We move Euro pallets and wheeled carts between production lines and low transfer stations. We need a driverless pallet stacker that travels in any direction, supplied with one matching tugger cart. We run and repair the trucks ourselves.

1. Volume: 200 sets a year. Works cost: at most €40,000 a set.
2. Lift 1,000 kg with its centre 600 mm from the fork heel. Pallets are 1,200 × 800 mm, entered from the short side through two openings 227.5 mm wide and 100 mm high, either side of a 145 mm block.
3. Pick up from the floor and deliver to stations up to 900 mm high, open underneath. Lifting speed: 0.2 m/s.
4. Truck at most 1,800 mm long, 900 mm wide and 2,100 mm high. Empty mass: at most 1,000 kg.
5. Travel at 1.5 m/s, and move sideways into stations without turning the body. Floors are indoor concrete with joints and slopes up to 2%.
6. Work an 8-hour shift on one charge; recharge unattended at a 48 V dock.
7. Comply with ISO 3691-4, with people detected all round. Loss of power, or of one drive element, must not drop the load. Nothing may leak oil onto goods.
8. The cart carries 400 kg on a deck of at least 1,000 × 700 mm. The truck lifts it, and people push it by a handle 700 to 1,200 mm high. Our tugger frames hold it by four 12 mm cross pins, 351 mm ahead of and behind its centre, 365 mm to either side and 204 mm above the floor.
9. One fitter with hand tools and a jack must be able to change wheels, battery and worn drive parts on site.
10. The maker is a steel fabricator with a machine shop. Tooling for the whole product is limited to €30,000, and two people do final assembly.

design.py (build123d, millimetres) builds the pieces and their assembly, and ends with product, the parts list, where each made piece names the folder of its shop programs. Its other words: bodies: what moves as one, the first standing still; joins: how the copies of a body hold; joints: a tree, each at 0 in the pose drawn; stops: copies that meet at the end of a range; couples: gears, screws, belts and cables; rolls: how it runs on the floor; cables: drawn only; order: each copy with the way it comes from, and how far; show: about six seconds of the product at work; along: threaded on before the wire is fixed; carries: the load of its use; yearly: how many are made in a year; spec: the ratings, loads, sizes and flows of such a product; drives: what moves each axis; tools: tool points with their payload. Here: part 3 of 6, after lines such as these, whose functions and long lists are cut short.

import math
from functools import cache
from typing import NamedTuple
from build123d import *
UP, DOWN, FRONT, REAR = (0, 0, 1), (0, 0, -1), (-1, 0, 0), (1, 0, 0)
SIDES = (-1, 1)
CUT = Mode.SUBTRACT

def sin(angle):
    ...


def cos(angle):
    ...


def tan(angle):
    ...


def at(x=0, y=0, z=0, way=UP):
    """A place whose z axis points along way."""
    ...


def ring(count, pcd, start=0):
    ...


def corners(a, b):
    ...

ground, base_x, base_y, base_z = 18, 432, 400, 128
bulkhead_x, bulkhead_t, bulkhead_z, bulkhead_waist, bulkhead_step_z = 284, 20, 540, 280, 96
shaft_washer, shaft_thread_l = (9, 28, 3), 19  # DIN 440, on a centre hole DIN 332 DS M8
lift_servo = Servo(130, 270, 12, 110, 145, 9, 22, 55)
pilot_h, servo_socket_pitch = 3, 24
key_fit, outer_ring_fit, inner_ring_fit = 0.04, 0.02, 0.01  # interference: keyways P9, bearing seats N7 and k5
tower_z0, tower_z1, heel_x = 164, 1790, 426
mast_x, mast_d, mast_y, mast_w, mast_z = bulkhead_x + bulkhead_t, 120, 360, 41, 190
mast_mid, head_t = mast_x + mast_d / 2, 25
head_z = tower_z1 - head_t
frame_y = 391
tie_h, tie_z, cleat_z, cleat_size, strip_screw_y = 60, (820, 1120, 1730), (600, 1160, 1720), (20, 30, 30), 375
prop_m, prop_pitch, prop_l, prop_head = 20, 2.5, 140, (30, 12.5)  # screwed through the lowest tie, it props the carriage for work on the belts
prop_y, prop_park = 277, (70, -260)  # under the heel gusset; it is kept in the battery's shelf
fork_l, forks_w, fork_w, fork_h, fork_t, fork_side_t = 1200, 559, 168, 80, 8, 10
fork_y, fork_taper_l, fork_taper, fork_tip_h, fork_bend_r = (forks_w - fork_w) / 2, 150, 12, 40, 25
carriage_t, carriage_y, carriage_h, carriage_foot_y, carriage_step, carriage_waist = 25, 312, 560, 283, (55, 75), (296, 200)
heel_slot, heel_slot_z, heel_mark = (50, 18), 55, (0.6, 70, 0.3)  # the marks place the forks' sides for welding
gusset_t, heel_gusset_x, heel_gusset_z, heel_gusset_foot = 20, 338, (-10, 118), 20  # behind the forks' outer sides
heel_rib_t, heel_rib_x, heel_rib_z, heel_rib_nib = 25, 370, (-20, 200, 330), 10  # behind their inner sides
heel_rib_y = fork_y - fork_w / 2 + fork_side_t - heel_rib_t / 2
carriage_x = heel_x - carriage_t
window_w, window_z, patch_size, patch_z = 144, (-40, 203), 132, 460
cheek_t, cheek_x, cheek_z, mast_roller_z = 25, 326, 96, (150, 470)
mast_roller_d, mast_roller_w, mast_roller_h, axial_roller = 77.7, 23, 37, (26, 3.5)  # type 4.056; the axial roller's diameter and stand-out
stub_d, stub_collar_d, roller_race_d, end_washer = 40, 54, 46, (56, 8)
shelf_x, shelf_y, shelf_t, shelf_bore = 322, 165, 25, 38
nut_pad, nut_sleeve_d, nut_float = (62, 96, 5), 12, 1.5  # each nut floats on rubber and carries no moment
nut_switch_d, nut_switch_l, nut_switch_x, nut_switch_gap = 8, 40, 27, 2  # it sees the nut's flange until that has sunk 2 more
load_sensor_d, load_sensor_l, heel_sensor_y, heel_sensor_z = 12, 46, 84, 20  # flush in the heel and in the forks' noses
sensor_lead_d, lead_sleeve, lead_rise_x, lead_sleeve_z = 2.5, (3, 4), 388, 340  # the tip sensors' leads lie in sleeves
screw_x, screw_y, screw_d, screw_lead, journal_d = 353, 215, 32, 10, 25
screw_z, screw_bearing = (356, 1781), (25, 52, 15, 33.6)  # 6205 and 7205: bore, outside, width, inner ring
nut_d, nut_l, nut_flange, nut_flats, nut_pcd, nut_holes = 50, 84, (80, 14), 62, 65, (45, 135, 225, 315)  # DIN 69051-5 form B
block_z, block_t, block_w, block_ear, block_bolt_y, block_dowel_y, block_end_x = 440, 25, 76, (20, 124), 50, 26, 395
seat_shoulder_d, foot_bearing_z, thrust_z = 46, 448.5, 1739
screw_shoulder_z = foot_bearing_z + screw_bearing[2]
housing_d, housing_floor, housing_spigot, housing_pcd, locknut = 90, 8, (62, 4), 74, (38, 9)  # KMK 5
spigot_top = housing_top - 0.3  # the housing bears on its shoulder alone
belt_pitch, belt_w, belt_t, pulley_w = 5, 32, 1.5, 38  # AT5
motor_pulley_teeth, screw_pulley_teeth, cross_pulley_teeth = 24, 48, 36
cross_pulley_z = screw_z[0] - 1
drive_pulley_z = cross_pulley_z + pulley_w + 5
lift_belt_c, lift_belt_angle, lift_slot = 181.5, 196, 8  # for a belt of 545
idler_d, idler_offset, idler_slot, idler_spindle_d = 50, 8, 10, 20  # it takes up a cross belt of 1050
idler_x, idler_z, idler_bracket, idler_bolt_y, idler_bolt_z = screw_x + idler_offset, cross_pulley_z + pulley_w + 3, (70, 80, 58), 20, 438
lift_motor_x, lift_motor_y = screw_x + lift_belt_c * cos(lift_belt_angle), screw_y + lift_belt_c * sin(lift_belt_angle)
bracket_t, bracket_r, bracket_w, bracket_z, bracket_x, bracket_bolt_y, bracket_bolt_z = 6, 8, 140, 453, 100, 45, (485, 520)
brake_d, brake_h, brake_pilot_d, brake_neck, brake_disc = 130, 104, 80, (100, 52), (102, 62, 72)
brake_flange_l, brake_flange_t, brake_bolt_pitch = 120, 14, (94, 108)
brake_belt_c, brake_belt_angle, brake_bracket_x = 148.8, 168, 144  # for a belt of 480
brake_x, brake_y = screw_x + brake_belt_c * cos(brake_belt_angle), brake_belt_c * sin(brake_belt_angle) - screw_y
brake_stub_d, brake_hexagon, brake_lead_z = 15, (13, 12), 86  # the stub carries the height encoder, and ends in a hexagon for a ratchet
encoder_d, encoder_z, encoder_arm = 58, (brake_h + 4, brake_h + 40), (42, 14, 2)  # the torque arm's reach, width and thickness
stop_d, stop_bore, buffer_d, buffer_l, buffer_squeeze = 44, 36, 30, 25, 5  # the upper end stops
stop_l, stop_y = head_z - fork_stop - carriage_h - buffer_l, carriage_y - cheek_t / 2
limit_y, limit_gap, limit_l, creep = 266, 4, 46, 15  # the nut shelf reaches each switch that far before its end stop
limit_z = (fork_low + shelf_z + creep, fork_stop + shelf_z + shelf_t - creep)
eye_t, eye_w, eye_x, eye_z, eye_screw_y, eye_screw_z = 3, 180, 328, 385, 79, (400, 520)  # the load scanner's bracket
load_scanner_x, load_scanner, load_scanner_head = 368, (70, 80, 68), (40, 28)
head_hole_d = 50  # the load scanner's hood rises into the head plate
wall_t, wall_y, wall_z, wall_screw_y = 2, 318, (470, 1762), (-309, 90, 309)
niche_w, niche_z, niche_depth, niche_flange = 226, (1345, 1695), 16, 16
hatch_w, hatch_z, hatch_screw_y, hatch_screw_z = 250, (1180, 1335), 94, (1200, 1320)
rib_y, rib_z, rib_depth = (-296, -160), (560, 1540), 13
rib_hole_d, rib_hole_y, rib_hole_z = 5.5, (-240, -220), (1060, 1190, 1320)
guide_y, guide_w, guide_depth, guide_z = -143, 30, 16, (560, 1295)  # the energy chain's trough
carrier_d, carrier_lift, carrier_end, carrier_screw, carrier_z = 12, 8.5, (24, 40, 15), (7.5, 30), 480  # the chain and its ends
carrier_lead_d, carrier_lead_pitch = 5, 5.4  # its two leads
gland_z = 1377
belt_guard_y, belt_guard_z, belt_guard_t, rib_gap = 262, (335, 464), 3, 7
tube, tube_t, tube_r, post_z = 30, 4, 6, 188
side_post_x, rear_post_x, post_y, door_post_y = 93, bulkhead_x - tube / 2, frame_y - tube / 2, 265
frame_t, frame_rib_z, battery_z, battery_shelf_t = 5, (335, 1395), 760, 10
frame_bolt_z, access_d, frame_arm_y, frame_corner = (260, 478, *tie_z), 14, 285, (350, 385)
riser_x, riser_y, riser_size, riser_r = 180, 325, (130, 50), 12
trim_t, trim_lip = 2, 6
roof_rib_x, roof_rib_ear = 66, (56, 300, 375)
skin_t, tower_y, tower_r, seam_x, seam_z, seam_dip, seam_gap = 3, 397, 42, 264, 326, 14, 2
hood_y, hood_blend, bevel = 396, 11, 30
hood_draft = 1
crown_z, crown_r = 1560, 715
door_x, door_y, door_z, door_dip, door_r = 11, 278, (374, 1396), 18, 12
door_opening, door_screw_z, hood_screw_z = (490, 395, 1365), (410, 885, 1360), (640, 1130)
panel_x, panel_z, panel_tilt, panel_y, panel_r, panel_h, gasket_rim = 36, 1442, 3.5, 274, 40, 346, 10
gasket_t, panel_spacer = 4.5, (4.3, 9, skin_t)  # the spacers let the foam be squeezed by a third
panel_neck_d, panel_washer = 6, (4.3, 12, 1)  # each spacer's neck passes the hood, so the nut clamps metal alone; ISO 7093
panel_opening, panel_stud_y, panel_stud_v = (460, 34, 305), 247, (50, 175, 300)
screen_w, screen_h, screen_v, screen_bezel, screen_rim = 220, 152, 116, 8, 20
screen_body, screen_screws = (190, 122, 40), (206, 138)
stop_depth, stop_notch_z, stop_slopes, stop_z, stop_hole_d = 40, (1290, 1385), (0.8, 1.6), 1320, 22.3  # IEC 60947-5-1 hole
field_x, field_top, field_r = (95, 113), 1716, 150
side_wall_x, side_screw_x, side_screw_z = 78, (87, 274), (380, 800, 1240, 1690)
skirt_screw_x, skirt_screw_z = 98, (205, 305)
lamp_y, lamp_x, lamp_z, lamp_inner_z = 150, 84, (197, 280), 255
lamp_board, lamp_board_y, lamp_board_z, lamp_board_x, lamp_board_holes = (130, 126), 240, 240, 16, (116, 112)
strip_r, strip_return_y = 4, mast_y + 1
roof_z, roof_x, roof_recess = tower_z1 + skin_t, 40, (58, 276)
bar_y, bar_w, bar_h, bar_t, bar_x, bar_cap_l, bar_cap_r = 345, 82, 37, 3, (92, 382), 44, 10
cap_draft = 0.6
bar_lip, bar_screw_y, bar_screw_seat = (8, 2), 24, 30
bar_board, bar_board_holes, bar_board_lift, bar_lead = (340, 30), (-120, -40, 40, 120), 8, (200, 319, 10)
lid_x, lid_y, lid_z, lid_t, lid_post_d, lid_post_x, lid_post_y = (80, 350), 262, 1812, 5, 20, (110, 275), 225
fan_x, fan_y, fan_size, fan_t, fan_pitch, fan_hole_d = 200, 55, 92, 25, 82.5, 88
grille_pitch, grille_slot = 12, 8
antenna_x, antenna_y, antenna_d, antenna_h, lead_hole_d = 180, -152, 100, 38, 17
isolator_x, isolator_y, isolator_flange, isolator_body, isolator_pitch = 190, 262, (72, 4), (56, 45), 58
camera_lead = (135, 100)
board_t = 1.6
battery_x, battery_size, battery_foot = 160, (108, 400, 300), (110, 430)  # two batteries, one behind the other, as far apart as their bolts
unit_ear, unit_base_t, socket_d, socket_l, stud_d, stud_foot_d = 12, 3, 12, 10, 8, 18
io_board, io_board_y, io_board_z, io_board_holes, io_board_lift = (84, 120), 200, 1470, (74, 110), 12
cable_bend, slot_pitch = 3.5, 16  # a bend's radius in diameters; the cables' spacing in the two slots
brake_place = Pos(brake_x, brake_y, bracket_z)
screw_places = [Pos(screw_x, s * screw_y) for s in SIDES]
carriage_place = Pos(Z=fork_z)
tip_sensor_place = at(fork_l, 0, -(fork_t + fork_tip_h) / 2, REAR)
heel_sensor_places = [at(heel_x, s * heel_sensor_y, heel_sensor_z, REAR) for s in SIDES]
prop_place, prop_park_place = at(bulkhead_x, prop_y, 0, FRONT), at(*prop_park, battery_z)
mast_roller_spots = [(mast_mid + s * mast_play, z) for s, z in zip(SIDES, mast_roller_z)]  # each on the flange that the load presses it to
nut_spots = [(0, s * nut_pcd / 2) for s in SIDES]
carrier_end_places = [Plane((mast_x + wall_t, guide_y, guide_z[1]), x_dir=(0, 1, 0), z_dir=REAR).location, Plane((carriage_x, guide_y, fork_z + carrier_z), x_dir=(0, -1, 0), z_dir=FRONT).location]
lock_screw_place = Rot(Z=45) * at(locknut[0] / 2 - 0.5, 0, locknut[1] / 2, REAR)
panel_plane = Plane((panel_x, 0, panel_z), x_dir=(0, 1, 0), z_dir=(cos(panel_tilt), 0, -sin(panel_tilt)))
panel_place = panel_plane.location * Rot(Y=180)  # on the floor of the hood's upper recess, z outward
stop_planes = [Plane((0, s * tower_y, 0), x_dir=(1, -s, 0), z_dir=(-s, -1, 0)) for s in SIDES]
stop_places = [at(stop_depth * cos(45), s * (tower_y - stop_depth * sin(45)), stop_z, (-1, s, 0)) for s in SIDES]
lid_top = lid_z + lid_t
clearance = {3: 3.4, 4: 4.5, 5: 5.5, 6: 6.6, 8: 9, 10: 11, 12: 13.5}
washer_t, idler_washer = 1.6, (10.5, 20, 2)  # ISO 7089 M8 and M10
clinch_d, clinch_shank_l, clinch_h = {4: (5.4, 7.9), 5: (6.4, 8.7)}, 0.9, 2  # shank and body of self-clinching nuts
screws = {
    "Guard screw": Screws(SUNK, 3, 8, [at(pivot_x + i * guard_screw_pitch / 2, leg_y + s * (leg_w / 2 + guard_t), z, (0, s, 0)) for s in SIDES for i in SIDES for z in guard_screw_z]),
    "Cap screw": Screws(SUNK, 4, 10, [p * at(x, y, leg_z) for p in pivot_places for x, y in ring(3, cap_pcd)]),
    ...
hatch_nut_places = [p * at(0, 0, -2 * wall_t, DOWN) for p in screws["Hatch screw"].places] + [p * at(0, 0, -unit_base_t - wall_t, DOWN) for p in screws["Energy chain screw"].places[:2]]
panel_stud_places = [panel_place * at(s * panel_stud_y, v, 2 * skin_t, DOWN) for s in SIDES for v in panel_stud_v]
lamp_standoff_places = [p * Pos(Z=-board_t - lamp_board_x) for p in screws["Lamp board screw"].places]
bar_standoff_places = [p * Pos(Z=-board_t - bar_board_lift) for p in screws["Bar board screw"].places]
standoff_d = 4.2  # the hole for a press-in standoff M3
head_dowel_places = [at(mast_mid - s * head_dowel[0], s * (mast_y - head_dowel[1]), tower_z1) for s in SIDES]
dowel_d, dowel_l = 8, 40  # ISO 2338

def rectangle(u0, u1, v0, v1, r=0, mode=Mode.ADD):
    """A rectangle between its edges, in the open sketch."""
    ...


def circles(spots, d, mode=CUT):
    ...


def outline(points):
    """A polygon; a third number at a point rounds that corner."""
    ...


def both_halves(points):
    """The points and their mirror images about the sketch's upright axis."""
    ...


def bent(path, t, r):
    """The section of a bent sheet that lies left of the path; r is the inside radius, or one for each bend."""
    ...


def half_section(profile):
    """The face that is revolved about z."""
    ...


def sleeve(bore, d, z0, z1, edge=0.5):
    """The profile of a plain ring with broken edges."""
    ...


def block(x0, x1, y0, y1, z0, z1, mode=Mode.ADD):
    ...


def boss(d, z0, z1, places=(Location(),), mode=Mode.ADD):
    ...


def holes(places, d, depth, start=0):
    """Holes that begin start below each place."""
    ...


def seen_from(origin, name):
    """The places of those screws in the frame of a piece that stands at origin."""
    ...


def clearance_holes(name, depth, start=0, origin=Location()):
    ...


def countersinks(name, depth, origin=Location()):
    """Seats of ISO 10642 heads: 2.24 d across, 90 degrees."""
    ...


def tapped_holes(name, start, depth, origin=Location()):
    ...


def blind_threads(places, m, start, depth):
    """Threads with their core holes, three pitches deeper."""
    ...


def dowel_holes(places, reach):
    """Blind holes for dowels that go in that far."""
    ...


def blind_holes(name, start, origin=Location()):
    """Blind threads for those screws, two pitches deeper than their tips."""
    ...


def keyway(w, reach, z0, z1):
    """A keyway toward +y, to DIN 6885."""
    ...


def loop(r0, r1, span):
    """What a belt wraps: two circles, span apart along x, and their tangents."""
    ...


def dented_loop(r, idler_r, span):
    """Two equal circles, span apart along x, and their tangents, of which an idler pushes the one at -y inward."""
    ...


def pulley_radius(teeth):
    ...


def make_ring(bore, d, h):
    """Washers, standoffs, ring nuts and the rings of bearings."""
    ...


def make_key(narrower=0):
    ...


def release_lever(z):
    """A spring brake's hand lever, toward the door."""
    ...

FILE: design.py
def make_head_plate():
    with BuildPart() as head:
        with BuildSketch(Plane.XY.offset(head_z)):
            rectangle(mast_x, heel_x - skin_t, 1 - frame_y, frame_y - 1, 4)
            circles([(screw_x, s * screw_y) for s in SIDES], seat_shoulder_d)
            circles([(load_scanner_x, 0)], head_hole_d)
        extrude(amount=head_t)
        boss(housing_spigot[0] + 0.08, head_z, head_z + housing_spigot[1], screw_places, CUT)
        for name in ("Housing screw", "Head screw", "Stop screw"):
            countersinks(name, head_t)
        holes(head_dowel_places, dowel_d, head_t)
        tapped_holes("Bar screw", bar_screw_seat + skin_t, head_t)
    return head.part


housing_profile = [(seat_shoulder_d / 2, thrust_z - housing_floor, 0.5), (housing_d / 2, thrust_z - housing_floor, 1), (housing_d / 2, head_z, 0.5), (housing_spigot[0] / 2, head_z),
                   (housing_spigot[0] / 2, spigot_top, 0.5), (screw_bearing[1] / 2, spigot_top, 0.5), (screw_bearing[1] / 2, thrust_z), (seat_shoulder_d / 2, thrust_z)]
stop_rim = buffer_squeeze - buffer_l - stop_l
stop_post_profile = [(0, -stop_l), (stop_bore / 2, -stop_l), (stop_bore / 2, stop_rim, 0.5), (stop_d / 2, stop_rim, 0.5), (stop_d / 2, 0, 1), (0, 0)]
pulley_spacer_profile = sleeve(journal_d + 0.1, 33, drive_pulley_z + pulley_w, foot_bearing_z, 0.3)
end_washer_profile = [(0, 0), (end_washer[0] / 2, 0, 0.5), (end_washer[0] / 2, end_washer[1], 1), (0, end_washer[1])]


@cache
def make_thrust_housing():
    with BuildPart() as housing:
        revolve(half_section(housing_profile), Axis.Z)
        blind_holes("Housing screw", head_t, screw_places[0])
    return housing.part


@cache
def make_stop_post():
    """Its rim stops the carriage once the buffer inside is squeezed."""
    with BuildPart() as post:
        revolve(half_section(stop_post_profile), Axis.Z)
        blind_threads([at(), at(0, 0, -stop_l, DOWN)], 8, 0, 18)
    return post.part


@cache
def make_buffer():
    with BuildPart() as buffer:
        revolve(half_section([(0, -buffer_l), (buffer_d / 2, -buffer_l, 3), (buffer_d / 2, 0), (4, 0), (4, 15, 0.6), (0, 15)]), Axis.Z)
    return buffer.part


block_seat_z = foot_bearing_z - 1.5
block_dowel_mouths = [at(mast_x - screw_x, s * block_dowel_y, block_z + block_t / 2, FRONT) for s in SIDES]


@cache
def make_foot_block():
    """The seat of a ball screw's floating bearing, about the screw's axis. Two dowels in the bulkhead set it under the thrust housing."""
    root, origin = mast_x - screw_x, screw_places[0]
    with BuildPart() as foot:
        with BuildSketch(Plane.XY.offset(block_z)):
            side = [(root, block_ear[1] / 2), (root + block_ear[0], block_ear[1] / 2), (root + block_ear[0], block_w / 2, 3), (block_end_x - screw_x, block_w / 2, 5)]
            add(outline([*side, *[(p[0], -p[1], *p[2:]) for p in reversed(side)]]))
            Circle(seat_shoulder_d / 2, mode=CUT)
        extrude(amount=block_t)
        seat, top = screw_bearing[1] / 2 + 0.005, block_z + block_t
        revolve(half_section([(0, block_seat_z), (seat, block_seat_z), (seat, top - 0.4), (seat + 0.4, top), (0, top)]), Axis.Z, mode=CUT)
        clearance_holes("Block bolt", block_ear[0], origin=origin)
        blind_holes("Belt guard screw", belt_guard_t, origin)
        dowel_holes(block_dowel_mouths, dowel_l - bulkhead_t)
    return foot.part


brake_socket = at(0, -brake_d / 2 - socket_l, brake_lead_z, (0, -1, 0))
encoder_socket = at(0, -encoder_d / 2 - socket_l, sum(encoder_z) / 2, (0, -1, 0))


def make_safety_brake():
    """A brake module with bearings of its own, on its mounting face; its springs clamp the disc unless the coil is fed."""
    (neck_d, neck_h), (disc_d, low, high) = brake_neck, brake_disc
    with BuildPart() as case:
        with BuildSketch():
            RectangleRounded(brake_flange_l, brake_d, 6)
            with Locations(*corners(*brake_bolt_pitch)):  # these slots tension its belt
                SlotCenterToCenter(lift_slot, clearance[8], mode=CUT)
        extrude(amount=brake_flange_t)
        revolve(half_section([(0, -pilot_h), (brake_pilot_d / 2, -pilot_h, 0.5), (brake_pilot_d / 2, 0), (neck_d / 2, 0), (neck_d / 2, neck_h), (brake_d / 2, neck_h, 2), (brake_d / 2, brake_h, 2), (0, brake_h)]), Axis.Z)
        release_lever(brake_lead_z)
        boss(socket_d, -socket_l - 1, 0, [brake_socket])
        boss(lift_servo.shaft_d + 0.1, -pilot_h, brake_h, mode=CUT)
        boss(disc_d + 2, low, high, mode=CUT)
        tapped_holes("Encoder screw", encoder_arm[2], 12, brake_place)
    return case.part


def make_brake_rotor():
    (disc_d, low, high), end = brake_disc, -lift_servo.shaft_l
    with BuildPart() as rotor:
        boss(lift_servo.shaft_d, end, encoder_z[0])
        boss(disc_d, low + 0.1, high - 0.1)
        boss(brake_stub_d, *encoder_z)
        with BuildSketch(Plane.XY.offset(encoder_z[1])):
            RegularPolygon(brake_hexagon[0] / 2 - 0.1, 6, major_radius=False)
        extrude(amount=brake_hexagon[1])
        block(-3, 3, 0, lift_servo.shaft_d / 2 + 2.5, end + 4, end + 36)
        holes([at(0, 0, end, DOWN)], 8, shaft_thread_l)
    return rotor.part


@cache
def make_ball_screw():
    seat, shoulder = (journal_d + inner_ring_fit) / 2, screw_shoulder_z
    with BuildPart() as screw:
        revolve(half_section([(0, screw_z[0]), (journal_d / 2, screw_z[0], 0.5), (journal_d / 2, foot_bearing_z), (seat, foot_bearing_z), (seat, shoulder), (screw_d / 2, shoulder),
                              (screw_d / 2, thrust_z), (journal_d / 2, thrust_z), (journal_d / 2, screw_z[1], 0.5), (0, screw_z[1])]), Axis.Z)
        add([place * make_key(key_fit) for place in key_places], mode=CUT)
        holes([at(0, 0, screw_z[0], DOWN)], 10, 22)
    return screw.part


key_places = [Pos(Z=z + pulley_w / 2 + 2) for z in (cross_pulley_z, drive_pulley_z)]


@cache
def make_ball_nut():
    """On the face of its flange that carries the load."""
    with BuildPart() as nut:
        with BuildSketch():
            Circle(nut_flange[0] / 2)
            Rectangle(nut_flats, nut_flange[0], mode=Mode.INTERSECT)
            circles([(nut_pcd / 2 * cos(a), nut_pcd / 2 * sin(a)) for a in nut_holes], clearance[8])
            circles(nut_spots, 8)
        extrude(amount=-nut_flange[1])
        revolve(half_section([(0, 0), (nut_d / 2, 0), (nut_d / 2, -nut_l, 1), (0, -nut_l)]), Axis.Z)
        boss(screw_d + 0.1, -nut_l, nut_l, mode=CUT)
    return nut.part


@cache
def make_nut_pad():
    with BuildPart() as pad:
        with BuildSketch():
            RectangleRounded(*nut_pad[:2], 8)
            Circle(shelf_bore / 2, mode=CUT)
            circles(nut_spots, nut_sleeve_d + 0.5)
            rectangle(0, nut_pad[0], -nut_switch_d / 2 - 2, nut_switch_d / 2 + 2, mode=CUT)
        extrude(amount=nut_pad[2])
    return pad.part


@cache
def make_pulley(teeth, bore, key_w, key_depth, flanged, hub=(0, 0), set_screw=0):
    r, rim = pulley_radius(teeth), (pulley_w - belt_w) / 2 - 1
    with BuildPart() as pulley:
        with BuildSketch():
            Circle(r)
            with PolarLocations(r, teeth):
                Rectangle(2.2, 2.7, mode=CUT)
        extrude(amount=pulley_w)
        if flanged:
            boss(2 * r + 6, 0, rim, [Pos(), Pos(Z=pulley_w - rim)])
        if hub[1]:
            boss(hub[0], pulley_w, pulley_w + hub[1])
        boss(bore, 0, pulley_w + hub[1], mode=CUT)
        keyway(key_w, bore / 2 + key_depth, 0, pulley_w + hub[1])
        if set_screw:
            holes([at(hub[0] / 2, 0, pulley_w + hub[1] / 2, REAR)], set_screw, hub[0] / 2)
    return pulley.part


def belt_between(outside, inside):
    """A timing belt as a band, without its teeth."""
    with BuildPart() as belt:
        with BuildSketch(Plane.XY.offset((pulley_w - belt_w) / 2)):
            add(outside)
            add(inside, mode=CUT)
        extrude(amount=belt_w)
    return belt.part


def make_reducing_belt(span):
    a, b = pulley_radius(screw_pulley_teeth), pulley_radius(motor_pulley_teeth)
    return belt_between(loop(a + belt_t, b + belt_t, span), loop(a, b, span))


def make_cross_belt():
    r = pulley_radius(cross_pulley_teeth)
    return belt_between(dented_loop(r + belt_t, idler_d / 2, 2 * screw_y), dented_loop(r, idler_d / 2 + belt_t, 2 * screw_y))


def make_idler_bracket():
    """Its slot tensions the cross belt."""
    w, reach, rise = idler_bracket
    with BuildPart() as bracket:
        with BuildSketch(Plane.XZ):
            add(bent([(mast_x, idler_z + rise), (mast_x, idler_z), (mast_x + reach, idler_z)], bracket_t, bracket_r))
        extrude(amount=w / 2, both=True)
        with BuildSketch(Plane.XY.offset(idler_z)):
            with Locations((idler_x, 0)):
                SlotCenterToCenter(idler_slot, clearance[10])
        extrude(amount=bracket_t, mode=CUT)
        clearance_holes("Idler bracket bolt", bracket_t)
    return bracket.part


def make_idler_spindle():
    """From its shoulder on the bracket, downward."""
    r, end = idler_spindle_d / 2, -pulley_w - 5
    with BuildPart() as spindle:
        revolve(half_section([(0, 0), (r + 5, 0), (r + 5, -2.9), (r, -2.9), (r, end + 1.9), (r + 5, end + 1.9), (r + 5, end), (0, end)]), Axis.Z)
        holes([at()], 10, 18)
    return spindle.part


def make_idler_roller():
    with BuildPart() as roller:
        revolve(half_section(sleeve(idler_spindle_d + 0.06, idler_d, -pulley_w - 3, -3)), Axis.Z)
    return roller.part


@cache
def make_lock_nut():
    with BuildPart() as nut:
        add(make_ring(journal_d, *locknut))
        with Locations(*[Rot(Z=90 * k) * Pos(locknut[0] / 2, 0, locknut[1] / 2) for k in range(4)]):
            Box(4, 5, locknut[1], mode=CUT)
        holes([lock_screw_place], screws["Lock nut screw"].m, locknut[0] / 2, -1)
    return nut.part


@cache
def make_pulley_spacer():
    with BuildPart() as spacer:
        revolve(half_section(pulley_spacer_profile), Axis.Z)
    return spacer.part


@cache
def make_end_washer():
    with BuildPart() as washer:
        revolve(half_section(end_washer_profile), Axis.Z)
        countersinks("Pulley screw", end_washer[1], screw_places[0] * at(0, 0, cross_pulley_z, DOWN))
    return washer.part


def make_height_encoder():
    """A hollow-shaft encoder with its torque arm, on the safety brake, which the three belts drive last."""
    (low, high), (reach, w, t), r = encoder_z, encoder_arm, encoder_d / 2
    with BuildPart() as case:
        revolve(half_section([(12.05, low), (r, low), (r, high - 1, 1), (12.05, high - 1), (12.05, low + 20), (17.1, low + 20), (17.1, low + 12), (12.05, low + 12)]), Axis.Z)
        block(r - 8, r - 2, -w / 2, w / 2, brake_h, low)
        block(r - 8, reach + w / 2, -w / 2, w / 2, brake_h, brake_h + t)
        boss(socket_d, -socket_l - 1, 0, [encoder_socket])
        clearance_holes("Encoder screw", t, origin=brake_place)
    return case.part


def make_height_encoder_hub():
    low, high = encoder_z
    with BuildPart() as hub:
        boss(24, low, high)
        boss(34, low + 12.1, low + 19.9)
        boss(brake_stub_d, low, high, mode=CUT)
    return hub.part


def bracket_section(front):
    foot = bracket_z - bracket_t
    return bent([(front, foot), (bulkhead_x, foot), (bulkhead_x, bulkhead_z - 3)], bracket_t, bracket_r)


def make_lift_motor_bracket():
    """Its slots tension the belt."""
    with BuildPart() as bracket:
        with BuildSketch(Plane.XZ.offset(-lift_motor_y)):
            add(bracket_section(bracket_x))
        extrude(amount=bracket_w / 2, both=True)
        with BuildSketch(Plane.XY.offset(bracket_z)):
            with Locations((lift_motor_x, lift_motor_y)):
                SlotCenterToCenter(lift_slot, lift_servo.pilot_d + 1)
                with Locations(*ring(4, lift_servo.pcd, 45)):
                    SlotCenterToCenter(lift_slot, clearance[8])
        extrude(amount=-bracket_t, mode=CUT)
        clearance_holes("Bracket bolt", bracket_t)
    return bracket.part

def make_brake_bracket():
    with BuildPart() as bracket:
        with BuildSketch(Plane.XZ.offset(-brake_y)):
            add(bracket_section(brake_bracket_x))
        extrude(amount=brake_d / 2, both=True)
        with BuildSketch(Plane.XY.offset(bracket_z)):
            with Locations((brake_x, brake_y)):
                SlotCenterToCenter(lift_slot, brake_pilot_d + 1)
        extrude(amount=-bracket_t, mode=CUT)
        tapped_holes("Brake bolt", washer_t + brake_flange_t, bracket_t)
        clearance_holes("Brake bracket bolt", bracket_t)
    return bracket.part


# ---------------------------------------------------------------- rear wall
def make_rear_wall():
    with BuildPart() as wall:
        with BuildSketch(Plane.YZ.offset(mast_x)):
            rectangle(-wall_y, wall_y, *wall_z, 2)
            rectangle(-niche_w / 2, niche_w / 2, *niche_z, 3, CUT)
            rectangle(18 - hatch_screw_y, hatch_screw_y - 18, *hatch_screw_z, 8, CUT)
            circles([(limit_y, z) for z in limit_z], 12.5)
            circles([(guide_y, gland_z)], lead_hole_d)
            circles([(prop_y, tie_z[0])], prop_m + 2)
        extrude(amount=wall_t)
        clearance_holes("Wall screw", wall_t)
        boss(clinch_d[4][0], -wall_t, 0, hatch_nut_places, CUT)
    return wall.part


def make_wall_niche():
    half, back = niche_w / 2 + wall_t, mast_x - niche_depth
    with BuildPart() as niche:
        with BuildSketch(Plane.XY.offset(niche_z[0] - 3)):
            add(bent([(mast_x - wall_t, half + niche_flange), (mast_x - wall_t, half), (back, half), (back, -half), (mast_x - wall_t, -half), (mast_x - wall_t, -half - niche_flange)], wall_t, wall_t))
        extrude(amount=niche_z[1] - niche_z[0] + 6)
    return niche.part


def make_wall_rib():
    foot = mast_x + wall_t
    with BuildPart() as rib:
        with BuildSketch(Plane.XY.offset(rib_z[0])):
            add(bent([(foot, rib_y[0]), (foot + rib_depth, rib_y[0]), (foot + rib_depth, rib_y[1]), (foot, rib_y[1])], wall_t, wall_t))
        extrude(amount=rib_z[1] - rib_z[0])
        holes([at(foot + rib_depth, y, z, REAR) for y in rib_hole_y for z in rib_hole_z], rib_hole_d, wall_t)
    return rib.part


def make_energy_chain_guide():
    foot, half = mast_x + wall_t, guide_w / 2
    with BuildPart() as guide:
        with BuildSketch(Plane.XY.offset(guide_z[0])):
            add(bent([(foot + guide_depth, guide_y + half), (foot, guide_y + half), (foot, guide_y - half), (foot + guide_depth, guide_y - half)], wall_t, wall_t))
        extrude(amount=guide_z[1] - guide_z[0])
    return guide.part


@cache
def make_energy_chain_end():
    """On its seat, with y up from the last link; its collar grips the two leads."""
    w, length, h = carrier_end
    with BuildPart() as end:
        block(-w / 2, w / 2, 0, length, 0, unit_base_t)
        block(-w / 2, w / 2, 0, length / 2, 0, h)
        with BuildSketch(Plane.XZ):
            with Locations((0, carrier_lift)):
                SlotCenterToCenter(carrier_lead_pitch, carrier_lead_d + 0.2)
        extrude(amount=-length, mode=CUT)
        clearance_holes("Energy chain screw", unit_base_t, origin=carrier_end_places[0])
    return end.part


def make_wall_hatch():
    with BuildPart() as hatch:
        with BuildSketch(Plane.YZ.offset(mast_x + wall_t)):
            rectangle(-hatch_w / 2, hatch_w / 2, *hatch_z, 4)
        extrude(amount=wall_t)
        clearance_holes("Hatch screw", wall_t)
    return hatch.part


def make_belt_guard():
    back = block_end_x + belt_guard_t
    with BuildPart() as guard:
        with BuildSketch(Plane.XZ):
            add(bent([(mast_x + 2, belt_guard_z[0]), (back, belt_guard_z[0]), (back, belt_guard_z[1])], belt_guard_t, belt_guard_t))
        extrude(amount=belt_guard_y, both=True)
        for s in SIDES:  # the heel ribs pass here, with the sensors and their leads
            block(heel_rib_x - rib_gap, back, s * window_w / 2, s * (heel_rib_y + heel_rib_t / 2 + rib_gap), *belt_guard_z, CUT)
        countersinks("Belt guard screw", belt_guard_t)
    return guard.part


limit_face = shelf_x - limit_gap - mast_x - wall_t


@cache
def make_limit_switch():
    """An inductive M12 switch, from the wall's face; a nut on each side of the wall sets its gap to the nut shelf."""
    with BuildPart() as switch:
        boss(12, limit_face - limit_l, limit_face)
    return switch.part


# ---------------------------------------------------------------- carriage and forks: one weldment; z = 0 is the top of the forks
heel_mark_y = [s * (fork_y + i * (fork_w - fork_side_t) / 2) for s in SIDES for i in SIDES]


def make_carriage_plate():
    inner, outer = fork_y - fork_w / 2 + fork_side_t, fork_y + fork_w / 2 - fork_side_t
    with BuildPart() as plate:
        with BuildSketch(Plane.YZ.offset(carriage_x)):
            add(outline(both_halves([(inner, -fork_h), (inner, -fork_t, 3), (outer, -fork_t, 3), (outer, -fork_h), (carriage_foot_y, -fork_h), (carriage_foot_y, carriage_step[0], 30),
                                     (carriage_waist[0], carriage_step[1], 10), (*carriage_waist, 6), (carriage_y, carriage_waist[1]), (carriage_y, carriage_h, 4)])))
            with Locations(*[(s * fork_y, heel_slot_z) for s in SIDES]):
                SlotOverall(*heel_slot, mode=CUT)
            rectangle(-window_w / 2, window_w / 2, *window_z, 18, CUT)
            rectangle(-patch_size / 2, patch_size / 2, patch_z - patch_size / 2, patch_z + patch_size / 2, 8, CUT)
        extrude(amount=carriage_t)
        for y in heel_mark_y:
            block(heel_x - heel_mark[2], heel_x, y - heel_mark[0] / 2, y + heel_mark[0] / 2, fork_t, heel_mark[1], CUT)
        blind_holes("Eye bracket screw", eye_t, carriage_place)
        blind_threads(seen_from(carriage_place, "Energy chain screw")[2:], 4, unit_base_t, 7)
        blind_holes("Sensor box screw", unit_base_t, carriage_place)
        holes(heel_sensor_places, load_sensor_d, carriage_t)
    return plate.part


@cache
def make_heel_gusset():
    """It backs a fork's outer side behind the plate, and leads its moment into the cheek; the heel's face stays flat."""
    knee, top = heel_gusset_z
    with BuildPart() as gusset:
        with BuildSketch(Plane.XZ):
            add(outline([(carriage_x, -fork_h), (carriage_x, top), (heel_gusset_x, top, 5), (heel_gusset_x, knee, 30), (carriage_x - heel_gusset_foot, -fork_h)]))
        extrude(amount=gusset_t / 2, both=True)
    return gusset.part


@cache
def make_heel_rib():
    """It backs a fork's inner side, and spreads its moment up the plate."""
    knee, shoulder, top = heel_rib_z
    with BuildPart() as rib:
        with BuildSketch(Plane.XZ):
            add(outline([(carriage_x, -fork_h), (carriage_x, top), (carriage_x - heel_rib_nib, top), (heel_rib_x, shoulder, 100), (heel_rib_x, knee, 30), (carriage_x - heel_rib_nib, -fork_h)]))
        extrude(amount=heel_rib_t / 2, both=True)
    return rib.part


fork_knee = fork_l - fork_t - fork_taper_l
fork_tip_y = fork_w / 2 - fork_taper_l * tan(fork_taper)
lead_x, lead_y, lead_z = heel_x + fork_knee - 20, heel_rib_y + (heel_rib_t + lead_sleeve[1]) / 2, -fork_t - 3  # the mouth of a lead's sleeve


@cache
def make_fork_top():
    """From the middle of the heel."""
    side = [(0, fork_w / 2), (fork_knee, fork_w / 2, fork_bend_r + fork_side_t), (fork_l - fork_t, fork_tip_y), (fork_l, fork_tip_y, 3)]
    with BuildPart() as top:
        with BuildSketch():
            add(outline([*side, *[(p[0], -p[1], *p[2:]) for p in reversed(side)]]))
        extrude(amount=-fork_t)
    return top.part


@cache
def make_right_fork_side():
    knee = Plane((fork_knee, -fork_w / 2, 0), x_dir=(cos(fork_taper), sin(fork_taper), 0), z_dir=(sin(fork_taper), -cos(fork_taper), 0))
    length, clear = fork_taper_l / cos(fork_taper), 6
    with BuildPart() as side:
        with BuildSketch(Plane.XY.offset(-fork_h)):
            add(bent([(0, -fork_w / 2), (fork_knee, -fork_w / 2), (fork_l - fork_t, -fork_tip_y)], fork_side_t, fork_bend_r))
        extrude(amount=fork_h - fork_t)
        with BuildSketch(knee):
            add(outline([(clear, -fork_h), (length, -fork_tip_h), (length, -fork_h)]))
        extrude(amount=-fork_side_t, mode=CUT)
    return side.part


@cache
def make_left_fork_side():
    with BuildPart() as side:
        add(mirror(make_right_fork_side(), Plane.XZ, mode=Mode.PRIVATE))
    return side.part


@cache
def make_fork_nose():
    with BuildPart() as nose:
        with BuildSketch(Plane.YZ.offset(fork_l)):
            rectangle(-fork_tip_y + 1, fork_tip_y - 1, -fork_tip_h, -fork_t)
        extrude(amount=-fork_t)
        holes([tip_sensor_place], load_sensor_d, fork_t)
    return nose.part


@cache
def make_lead_sleeve():
    """Bonded along a fork's inner side and up its heel rib, it keeps the tip sensor's lead off the plates' edges."""
    with BuildPart() as hose:
        with BuildLine(Plane.XZ):
            FilletPolyline((lead_x, lead_z), (lead_rise_x, lead_z), (lead_rise_x, lead_sleeve_z), radius=cable_bend * sensor_lead_d)
        with BuildSketch(Plane((lead_x, 0, lead_z), z_dir=FRONT)):
            Circle(lead_sleeve[1] / 2)
            Circle(lead_sleeve[0] / 2, mode=CUT)
        sweep()
    return hose.part


@cache
def make_barrel_sensor(d, length):
    """From its face, backward."""
    with BuildPart() as sensor:
        boss(d, -length, 0)
    return sensor.part


@cache
def make_cheek():
    with BuildPart() as cheek:
        with BuildSketch(Plane.XZ):
            add(outline([(cheek_x, cheek_z, 10), (carriage_x, cheek_z), (carriage_x, carriage_h), (cheek_x, carriage_h, 4)]))
            circles(mast_roller_spots, stub_d + 0.02)
        extrude(amount=cheek_t / 2, both=True)
    return cheek.part


@cache
def make_nut_shelf():
    """About the ball screw's axis; +y is the side of the cheek."""
    front, back, inner, outer = shelf_x - screw_x, carriage_x - screw_x, shelf_y - screw_y, carriage_y - cheek_t - screw_y
    with BuildPart() as shelf:
        with BuildSketch():
            add(outline([(front, inner, 12), (back, inner), (back, outer), (front, outer)]))
            Circle(shelf_bore / 2, mode=CUT)
            circles(nut_spots, nut_sleeve_d + 2 * nut_float)
            circles([(nut_switch_x, 0)], nut_switch_d)
        extrude(amount=shelf_t / 2, both=True)
    return shelf.part


mast_roller_face = mast_roller_h - axial_roller[1]
mast_roller_back = mast_roller_face - mast_roller_w


@cache
def make_roller_stub():
    """The fixed part of a combined roller, from the cheek's outer face: its small axial roller runs on the mast's web, set by its eccentric pin."""
    y0, y1, collar_r, race_r, axial_d = mast_roller_back, mast_roller_face, stub_collar_d / 2, roller_race_d / 2, axial_roller[0]
    with BuildPart() as stub:
        revolve(half_section([(0, 0.5 - cheek_t), (stub_d / 2, 0.5 - cheek_t, 1), (stub_d / 2, 0), (collar_r, 0), (collar_r, y0 - 0.1), (race_r, y0 - 0.1),
                              (race_r, y1 - 3), (collar_r, y1 - 3), (collar_r, y1), (0, y1)]), Axis.Z)
        boss(axial_d, -8, 8, [at(0, 0, mast_roller_h - axial_d / 2, (0, 1, 0))])
        holes([at(0, 0, 0.5 - cheek_t, DOWN)], 10, 20)
    return stub.part


@cache
def make_mast_roller():
    y0, y1, bore, recess_r = mast_roller_back, mast_roller_face, roller_race_d / 2 + 0.03, stub_collar_d / 2 + 0.1
    with BuildPart() as roller:
        revolve(half_section([(bore, y0), (mast_roller_d / 2, y0, 1.5), (mast_roller_d / 2, y1, 2.5), (recess_r, y1), (recess_r, y1 - 3.1), (bore, y1 - 3.1)]), Axis.Z)
    return roller.part


def make_eye_bracket():
    """It carries the load scanner, and closes the carriage's upper window."""
    with BuildPart() as bracket:
        with BuildSketch(Plane.XZ):
            add(bent([(carriage_x, eye_z), (carriage_x, carriage_h), (eye_x, carriage_h)], eye_t, 4))
        extrude(amount=eye_w / 2, both=True)
        clearance_holes("Eye bracket screw", eye_t, origin=carriage_place)
        clearance_holes("Load scanner screw", eye_t, origin=carriage_place)
    return bracket.part


load_scanner_place = carriage_place * Pos(load_scanner_x, 0, carriage_h)


def make_load_scanner():
    with BuildPart() as scanner:
        with BuildSketch():
            RectangleRounded(*load_scanner[:2], 8)
        extrude(amount=load_scanner[2])
        chamfer(scanner.edges().group_by(Axis.Z)[-1], 5)
        boss(socket_d, 0, socket_l, [at(0, -load_scanner[1] / 2, 20, (0, -1, 0))])
        tapped_holes("Load scanner screw", eye_t, 12, load_scanner_place)
    return scanner.part


def make_load_scanner_hood():
    d, h = load_scanner_head
    with BuildPart() as hood:
        revolve(half_section([(0, 0), (d / 2 - 3, 0), (d / 2, h, 2), (0, h)]), Axis.Z)
    return hood.part


# ---------------------------------------------------------------- cover frame: one weldment
def tube_section(w=tube, h=tube, t=tube_t, r=tube_r):
    with BuildSketch() as section:
        RectangleRounded(w, h, r)
        RectangleRounded(w - 2 * t, h - 2 * t, r - t, mode=CUT)
    return section.sketch


def across_tube(x, heights):
    """Places for holes through both walls of a post, so that it serves on either side."""
    return [at(x, tube / 2, z, (0, 1, 0)) for z in heights]


post_top = tower_z1 - frame_t


@cache
def make_side_post():
    with BuildPart() as post:
        with BuildSketch(Plane.XY.offset(post_z)):
            add(tube_section())
        extrude(amount=post_top - post_z)
        holes(across_tube(side_screw_x[0] - side_post_x, side_screw_z) + across_tube(skirt_screw_x - side_post_x, skirt_screw_z), 4, tube)
        holes([at(-tube / 2, 0, z, FRONT) for z in frame_bolt_z], access_d, tube)
    return post.part


@cache
def make_rear_post():
    with BuildPart() as post:
        with BuildSketch(Plane.XY.offset(post_z)):
            add(tube_section())
        extrude(amount=post_top - post_z)
        holes(across_tube(side_screw_x[1] - rear_post_x, side_screw_z), 4, tube)
        holes([at(-tube / 2, 0, z, FRONT) for z in frame_bolt_z], access_d, tube_t)
        holes([at(tube / 2, 0, z, REAR) for z in frame_bolt_z], clearance[8], tube_t)
    return post.part


frame_front = door_x + skin_t


@cache
def make_door_post():
    with BuildPart() as post:
        with BuildSketch(Plane.XY.offset(frame_rib_z[0] + frame_t)):
            add(tube_section())
        extrude(amount=frame_rib_z[1] - frame_rib_z[0] - frame_t)
        holes([at(-tube / 2, 0, z, FRONT) for z in door_screw_z + hood_screw_z], 4, tube_t)
    return post.part


def frame_plan():
    """The tower's floor plan, notched for the posts, with a slot for the cables on each side."""
    front_y, side_y = frame_corner
    with BuildSketch() as plan:
        side = [(frame_front, front_y, 10), (frame_front + side_y - front_y, side_y, 10), (bulkhead_x, side_y)]
        add(outline([*side, *[(p[0], -p[1], *p[2:]) for p in reversed(side)]]))
        with Locations(*[(x, s * post_y) for x in (side_post_x, rear_post_x) for s in SIDES]):
            Rectangle(tube, tube, mode=CUT)
        with Locations(*[(riser_x, s * riser_y) for s in SIDES]):
            RectangleRounded(*riser_size, riser_r, mode=CUT)
    return plan.sketch


@cache
def make_edge_trim(t):
    """The rubber lining of a cable slot in plate of that thickness."""
    def slot(grow):
        return RectangleRounded(riser_size[0] + 2 * grow, riser_size[1] + 2 * grow, riser_r + grow, mode=Mode.PRIVATE)

    with BuildPart() as trim:
        with BuildSketch(Plane.XY.offset(-trim_t), Plane.XY.offset(t)):
            add(slot(trim_lip))
        extrude(amount=trim_t)
        with BuildSketch():
            add(slot(0))
        extrude(amount=t)
        with BuildSketch(Plane.XY.offset(-trim_t)):
            add(slot(-trim_t))
        extrude(amount=t + 2 * trim_t, mode=CUT)
    return trim.part


@cache
def make_frame_rib():
    with BuildPart() as rib:
        with BuildSketch():
            add(frame_plan())
            rectangle(frame_front + tube, 2 * bulkhead_x, -frame_arm_y, frame_arm_y, 12, CUT)
        extrude(amount=frame_t)
    return rib.part


def make_battery_shelf():
    with BuildPart() as shelf:
        with BuildSketch(Plane.XY.offset(battery_z)):
            add(frame_plan())
            with Locations(*[(frame_front + tube / 2, s * door_post_y) for s in SIDES]):
                Rectangle(tube, tube, mode=CUT)
            rectangle(battery_x - 70, battery_x + 70, -160, 160, 20, CUT)
        extrude(amount=-battery_shelf_t)
        tapped_holes("Battery bolt", 4, battery_shelf_t)
        holes([prop_park_place], prop_m, battery_shelf_t)
    return shelf.part


def roof_openings(larger=0):
    """The ways of the leads and of the isolator, through roof and rib."""
    circles([(isolator_x, isolator_y)], isolator_body[0] + 2)
    circles([(bar_lead[0], s * bar_lead[1]) for s in SIDES], bar_lead[2] + larger)
    circles([(antenna_x, antenna_y), camera_lead], lead_hole_d + larger)


def make_roof_rib():
    ear_x, ear_in, ear_out = roof_rib_ear
    side = [(roof_rib_x, ear_in - 10), (ear_x, ear_in), (ear_x, ear_out), (side_post_x - tube / 2, frame_y), (mast_x - 1, frame_y)]
    with BuildPart() as rib:
        with BuildSketch(Plane.XY.offset(post_top)):
            add(outline([*side, *[(x, -y) for x, y in reversed(side)]]))
            roof_openings(8)
            circles([(fan_x, s * fan_y) for s in SIDES], fan_hole_d)
        extrude(amount=frame_t)
        countersinks("Fan screw", frame_t)
        tapped_holes("Bar screw", bar_screw_seat + skin_t, frame_t)
        tapped_holes("Lid screw", lid_top - tower_z1, frame_t)
        tapped_holes("Isolator screw", isolator_flange[1] + skin_t, frame_t)
    return rib.part


# ---------------------------------------------------------------- hood
def door_outline(grow=0):
    """The door as seen from the front, larger by grow."""
    y, z0, z1 = door_y + grow, door_z[0] - grow, door_z[1] + grow
    with BuildSketch() as sketch:
        with BuildLine():
            Polyline((y, z0), (y, z1), (-y, z1), (-y, z0))
            ThreePointArc((-y, z0), (0, z0 - door_dip), (y, z0))
        make_face()
        fillet(sketch.vertices(), door_r + grow)
    return sketch.sketch


def recess(mouth, depth, skin):
    """A recess with bevelled walls and a rounded floor, along z from its mouth."""
    with BuildPart() as tool:
        extrude(mouth, depth + skin, taper=bevel)
        fillet(tool.edges().group_by(Axis.Z)[-1], hood_blend - skin_t + skin)
    return tool.part


def stop_notch(skin):
    """The flat that a stop button stands on, with its slopes, along the corner's diagonal."""
    (low, high), (below, above) = stop_notch_z, stop_slopes
    low, high = low - skin * (math.hypot(1, below) - below), high + skin * (math.hypot(1, above) - above)
    depth, r = stop_depth + skin, hood_blend - skin_t + skin
    return outline([(0, low - depth * below), (depth, low, r), (depth, high, r), (0, high + depth * above)])


def is_sharp(solid, edge):
    one, other = (face.normal_at(edge @ 0.5) for face in solid.faces() if any(edge.is_same(e) for e in face.edges()))
    return one.get_angle(other) > 5


hood_reach, panel_mouth = 300, 65


@cache
def hood_body(skin=0):
    """The hood's outside as a solid that runs past its edges; with skin, its inside, which is the forming tool."""
    front, back = hood_y - skin, hood_y - skin + (hood_reach + skin) * tan(hood_draft)
    top, grow = tower_z1 + 20 + skin, skin / cos(bevel)

    def on_front(point):
        depth = point.X if point.Z <= crown_z else crown_r - math.hypot(crown_r - point.X, point.Z - crown_z)
        return abs(depth - skin) < 0.01

    with BuildPart() as body:
        with BuildSketch(Plane.XY.offset(crown_z)) as plan:
            add(outline([(skin, front, tower_r - skin), (skin, -front, tower_r - skin), (hood_reach + skin, -back), (hood_reach + skin, back)]))
        extrude(amount=seam_z - 50 - skin - crown_z)
        revolve(plan.sketch, Axis((crown_r, 0, crown_z), (0, 1, 0)), 40)
        split(bisect_by=Plane.XY.offset(top), keep=Keep.BOTTOM)
        add(Plane.YZ.offset(-5).location * recess(door_outline(4.5 + grow + (door_x + 5) * tan(bevel)), door_x + 5, skin), mode=CUT)
        fillet(body.faces().sort_by(Axis.X)[0].inner_wires()[0].edges(), hood_blend - skin)
        grow += panel_mouth * tan(bevel)
        mouth = outline([(-panel_y - grow, -grow, panel_r + grow), (panel_y + grow, -grow, panel_r + grow), (panel_y + grow, 2 * panel_h, panel_r + grow), (-panel_y - grow, 2 * panel_h, panel_r + grow)])
        add(panel_plane.offset(-panel_mouth).location * recess(mouth, panel_mouth, skin), mode=CUT)
        rim = [e for e in body.edges() if door_z[1] + 20 < e.center().Z < top - 1 and abs(e.center().Y) < panel_y + 50 and on_front(e @ 0.5) and abs(e.center().Z - crown_z) > 1]
        fillet(rim, hood_blend - skin)
        for plane in stop_planes:
            with BuildSketch(plane):
                add(stop_notch(skin))
            extrude(amount=2 * stop_depth, both=True, mode=CUT)
            fillet([e for e in body.edges(Select.LAST) if abs(e.tangent_at().dot(plane.z_dir)) < 0.999 and is_sharp(body.part, e)], hood_blend - skin)
    return body.part


seam_flat_y = tower_y - tower_r


def below_seam(gap=0):
    """All that lies under the seam between hood and skirt, as seen from the front."""
    z, far = seam_z - gap, base_y + 20
    with BuildSketch() as sketch:
        with BuildLine():
            Polyline((seam_flat_y, z), (far, z), (far, 0), (-far, 0), (-far, z), (-seam_flat_y, z))
            ThreePointArc((-seam_flat_y, z), (0, z - seam_dip), (seam_flat_y, z))
        make_face()
    return sketch.sketch


def side_field():
    """What the hood leaves open of each side wall."""
    return outline([(field_x[0], seam_z - 30), (hood_reach + 30, seam_z - 30), (hood_reach + 30, field_top), (field_x[1], field_top, field_r)])


def hood_openings():
    """Behind the door and behind the screen's panel, as seen from the front."""
    with BuildSketch() as sketch:
        rectangle(-door_opening[0] / 2, door_opening[0] / 2, *door_opening[1:], 20)
        rectangle(-panel_opening[0] / 2, panel_opening[0] / 2, panel_z + panel_opening[1], panel_z + panel_opening[2], 20)
    return sketch.sketch


def make_hood():
    with BuildPart() as hood:
        add(hood_body())
        add(hood_body(skin_t), mode=CUT)
        block(-1, seam_x, -base_y - 5, base_y + 5, seam_z - 30, tower_z1 - 0.5, Mode.INTERSECT)
        with BuildSketch(Plane.YZ.offset(-1)):
            add(below_seam())
        extrude(amount=hood_reach, mode=CUT)
        with BuildSketch(Plane.XZ):
            add(side_field())
        extrude(amount=base_y + 5, both=True, mode=CUT)
        with BuildSketch(Plane.YZ):
            add(hood_openings())
        extrude(amount=2 * panel_x, mode=CUT)
        clearance_holes("Door screw", skin_t, skin_t)
        countersinks("Hood screw", skin_t)
        boss(panel_neck_d + 0.5, skin_t, 4 * skin_t, panel_stud_places, CUT)
        boss(stop_hole_d, -2 * skin_t, skin_t, stop_places, CUT)
    return hood.part


def make_door():
    with BuildPart() as door:
        with BuildSketch(Plane.YZ.offset(door_x)):
            add(door_outline())
        extrude(amount=-skin_t)
        countersinks("Door screw", skin_t)
    return door.part


def panel_outline(inset):
    y, r = panel_y - inset, panel_r - inset + 2
    return outline([(-y, inset, r), (y, inset, r), (y, panel_h + 4 - inset), (-y, panel_h + 4 - inset)])


def make_panel_gasket():
    with BuildPart() as gasket:
        with BuildSketch():
            add(panel_outline(3))
            rectangle(-panel_opening[0] / 2, panel_opening[0] / 2, *panel_opening[1:], 20, CUT)
            circles([(s * panel_stud_y, v) for s in SIDES for v in panel_stud_v], panel_spacer[1] + 0.5)
        extrude(amount=gasket_t)
    return gasket.part


@cache
def make_panel_spacer():
    with BuildPart() as spacer:
        add(make_ring(*panel_spacer))
        add(make_ring(panel_spacer[0], panel_neck_d, panel_spacer[2] + skin_t))
    return spacer.part


def make_screen_panel():
    with BuildPart() as panel:
        with BuildSketch(Plane.XY.offset(skin_t)):
            add(panel_outline(3 + gasket_rim))
            with Locations((0, screen_v)):
                RectangleRounded(screen_body[0] + 2, screen_body[1] + 2, 2, mode=CUT)
            circles([(s * panel_stud_y, v) for s in SIDES for v in panel_stud_v], 4)
        extrude(amount=skin_t)
        clearance_holes("Screen screw", skin_t, origin=panel_place)
    return panel.part


screen_place = panel_place * Pos(0, screen_v, 2 * skin_t)


def make_screen():
    with BuildPart() as screen:
        with BuildSketch():
            RectangleRounded(screen_w, screen_h, 4)
        extrude(amount=screen_bezel)
        chamfer(screen.edges().group_by(Axis.Z)[-1], 1)
        with BuildSketch():
            RectangleRounded(*screen_body[:2], 2)
        extrude(amount=-screen_body[2])
        with BuildSketch(Plane.XY.offset(screen_bezel)):
            Rectangle(screen_w - 2 * screen_rim, screen_h - 2 * screen_rim)
        extrude(amount=-3, mode=CUT)
        boss(socket_d, 0, socket_l, [at(x, 30, -screen_body[2], DOWN) for x in (-40, 40)])
        tapped_holes("Screen screw", skin_t, 6.5, screen_place)
    return screen.part


def make_screen_glass():
    with BuildPart() as glass:
        with BuildSketch(Plane.XY.offset(screen_bezel - 3)):
            Rectangle(screen_w - 2 * screen_rim - 2.4, screen_h - 2 * screen_rim - 2.4)
        extrude(amount=2)
    return glass.part


@cache
def make_stop_body():
    """An emergency stop of 22 mm, on the panel's face, with two contact blocks behind."""
    with BuildPart() as body:
        revolve(half_section([(0, -44), (10, -44), (10, -16), (11, -16), (11, 0), (17, 0), (15, 9), (0, 9)]), Axis.Z)
        boss(14, 2, 9, mode=CUT)
    return body.part


@cache
def make_stop_head():
    with BuildPart() as head:
        revolve(half_section([(0, 2), (7, 2), (7, 13), (20, 15), (20, 23), (17, 26), (9, 28), (0, 28.5)]), Axis.Z)
    return head.part


# ---------------------------------------------------------------- skirt, lamps, side walls and strips
def lamp_window(s, gap=0):
    """A corner lamp as seen from the front; the lens stands on the lower edge and is clear of the others by gap."""
    far = base_y + 10
    return outline([(s * (lamp_y + gap), lamp_z[0], 3), (s * far, lamp_z[0]), (s * far, lamp_z[1] - gap), (s * (seam_flat_y - 5), lamp_z[1] - gap), (s * (lamp_y + gap), lamp_inner_z - gap, 3)])


def skirt_plan():
    return bent([(seam_x, tower_y), (0, tower_y), (0, -tower_y), (seam_x, -tower_y)], skin_t, tower_r - skin_t)


def make_skirt():
    with BuildPart() as skirt:
        with BuildSketch(Plane.XY.offset(tower_z0)):
            add(skirt_plan())
        extrude(amount=seam_z - tower_z0)
        with BuildSketch(Plane.YZ):
            add(below_seam(seam_gap))
        extrude(amount=seam_x, mode=Mode.INTERSECT)
        with BuildSketch(Plane.YZ):
            add([lamp_window(s) for s in SIDES])
        extrude(amount=lamp_x, mode=CUT)
        countersinks("Skirt screw", skin_t)
        boss(standoff_d, 0, skin_t, lamp_standoff_places, CUT)
    return skirt.part


@cache
def make_left_lens():
    gap = 0.3
    with BuildPart() as lens:
        with BuildSketch(Plane.XY.offset(lamp_z[0])):
            add(skirt_plan())
        extrude(amount=lamp_z[1] - lamp_z[0])
        with BuildSketch(Plane.YZ):
            add(lamp_window(-1, gap))
        extrude(amount=lamp_x - gap, mode=Mode.INTERSECT)
    return lens.part


def make_right_lens():
    with BuildPart() as lens:
        add(mirror(make_left_lens(), Plane.XZ, mode=Mode.PRIVATE))
    return lens.part


def bare_board(size, spots):
    with BuildPart() as board:
        with BuildSketch():
            RectangleRounded(*size, 2)
            circles(spots, 3.2)
        extrude(amount=board_t)
    return board.part


@cache
def make_lamp_board():
    return bare_board(lamp_board, corners(*lamp_board_holes))


@cache
def make_bar_board():
    return bare_board(bar_board, [(x, 0) for x in bar_board_holes])


def make_io_board():
    return bare_board(io_board, corners(*io_board_holes))


@cache
def make_left_side_wall():
    with BuildPart() as wall:
        with BuildSketch(Plane.XZ.offset(frame_y)):
            add(outline([(side_wall_x, post_z, 3), (bulkhead_x, post_z, 3), (bulkhead_x, field_top + 24, 3), (field_x[0], field_top + 24, 3), (side_wall_x, field_top - 16, 3)]))
        extrude(amount=skin_t)
        countersinks("Side wall screw", skin_t)
        clearance_holes("Skirt screw", skin_t, skin_t)
    return wall.part


def make_right_side_wall():
    with BuildPart() as wall:
        add(mirror(make_left_side_wall(), Plane.XZ, mode=Mode.PRIVATE))
    return wall.part


@cache
def make_left_strip():
    with BuildPart() as strip:
        with BuildSketch(Plane.XY.offset(tower_z0)):
            add(bent([(seam_x + 1, -tower_y), (heel_x, -tower_y), (heel_x, -strip_return_y)], skin_t, strip_r))
        extrude(amount=tower_z1 - tower_z0)
        countersinks("Strip screw", skin_t)
    return strip.part


def make_right_strip():
    with BuildPart() as strip:
        add(mirror(make_left_strip(), Plane.XZ, mode=Mode.PRIVATE))
    return strip.part


# ---------------------------------------------------------------- roof, light bars and what stands on the roof
def make_roof():
    recess_x, recess_y = roof_recess
    side = [(recess_x, recess_y), (roof_x, recess_y + 12), (roof_x, tower_y, tower_r), (heel_x, tower_y, strip_r + skin_t)]
    with BuildPart() as roof:
        with BuildSketch(Plane.XY.offset(tower_z1)):
            add(outline([*side, *[(p[0], -p[1], *p[2:]) for p in reversed(side)]]))
            roof_openings()
            for u in range(-3 * grille_pitch, 4 * grille_pitch, grille_pitch):
                with Locations(*[(fan_x + u, s * fan_y) for s in SIDES]):
                    SlotOverall(round(math.sqrt(fan_hole_d ** 2 - 4 * u ** 2)), grille_slot, rotation=90, mode=CUT)
        extrude(amount=skin_t)
        clearance_holes("Bar screw", skin_t, bar_screw_seat)
        clearance_holes("Lid screw", skin_t, lid_top - roof_z)
        clearance_holes("Isolator screw", skin_t, isolator_flange[1])
        boss(standoff_d, 0, skin_t, bar_standoff_places, CUT)
    return roof.part


@cache
def make_light_bar():
    """A channel, lying on its back."""
    with BuildPart() as bar:
        with BuildSketch(Plane.YZ):
            rectangle(-bar_w / 2, bar_w / 2, 0, bar_h)
            rectangle(bar_t - bar_w / 2, bar_w / 2 - bar_t, bar_t, bar_h, mode=CUT)
        extrude(amount=(bar_x[1] - bar_x[0]) / 2, both=True)
    return bar.part


cap_lip_y, cap_lip_z = bar_w / 2 - bar_t - 0.15, bar_h - bar_t - 0.15
cap_screw_spots = [(bar_cap_l / 2, s * bar_screw_y) for s in SIDES]


@cache
def bar_cap_hollow():
    """The room in a bar's cap with its screw holes, which is the mould's core."""
    with BuildPart() as hollow:
        with BuildSketch():
            rectangle(-2 * bar_lip[0], bar_cap_l - bar_t, bar_lip[1] - cap_lip_y, cap_lip_y - bar_lip[1], 5)
        extrude(amount=cap_lip_z - bar_lip[1], taper=cap_draft)
        for spot in cap_screw_spots:
            with Locations(spot):
                Cone(5.5, 6, bar_h, align=(Align.CENTER, Align.CENTER, Align.MIN), mode=CUT)
                Cone(clearance[4] / 2 + 0.4, clearance[4] / 2, bar_screw_seat, align=(Align.CENTER, Align.CENTER, Align.MIN))
    return hollow.part


@cache
def make_bar_cap():
    """The amber end of a light bar, from the bar's end outward."""
    half = bar_w / 2
    with BuildPart() as cap:
        with BuildSketch():
            add(outline([(0, -half), (bar_cap_l, -half, bar_cap_r), (bar_cap_l, half, bar_cap_r), (0, half)]))
        extrude(amount=bar_h, taper=cap_draft)
        with BuildSketch():
            rectangle(-bar_lip[0], bar_lip[0], -cap_lip_y, cap_lip_y)
        extrude(amount=cap_lip_z, taper=cap_draft)
        add(bar_cap_hollow(), mode=CUT)
        with Locations(*[(x, y, bar_screw_seat) for x, y in cap_screw_spots]):
            Cone(3.9, 4, bar_h - bar_screw_seat, align=(Align.CENTER, Align.CENTER, Align.MIN), mode=CUT)
    return cap.part


def make_lid():
    """It shelters the fans' outlets; its notch lets a hand reach the isolator."""
    with BuildPart() as lid:
        with BuildSketch(Plane.XY.offset(lid_z)):
            rectangle(*lid_x, -lid_y, lid_y, 15)
            with Locations((isolator_x, isolator_y)):
                RectangleRounded(isolator_flange[0] + 30, isolator_flange[0] + 10, 15, mode=CUT)
            circles([(antenna_x, antenna_y), camera_lead], lead_hole_d)
        extrude(amount=lid_t)
        countersinks("Lid screw", lid_t)
        tapped_holes("Camera bracket screw", skin_t, lid_t)
    return lid.part


lid_post_profile = sleeve(clearance[5], lid_post_d, 0, lid_z - roof_z)


@cache
def make_lid_post():
    with BuildPart() as post:
        revolve(half_section(lid_post_profile), Axis.Z)
    return post.part
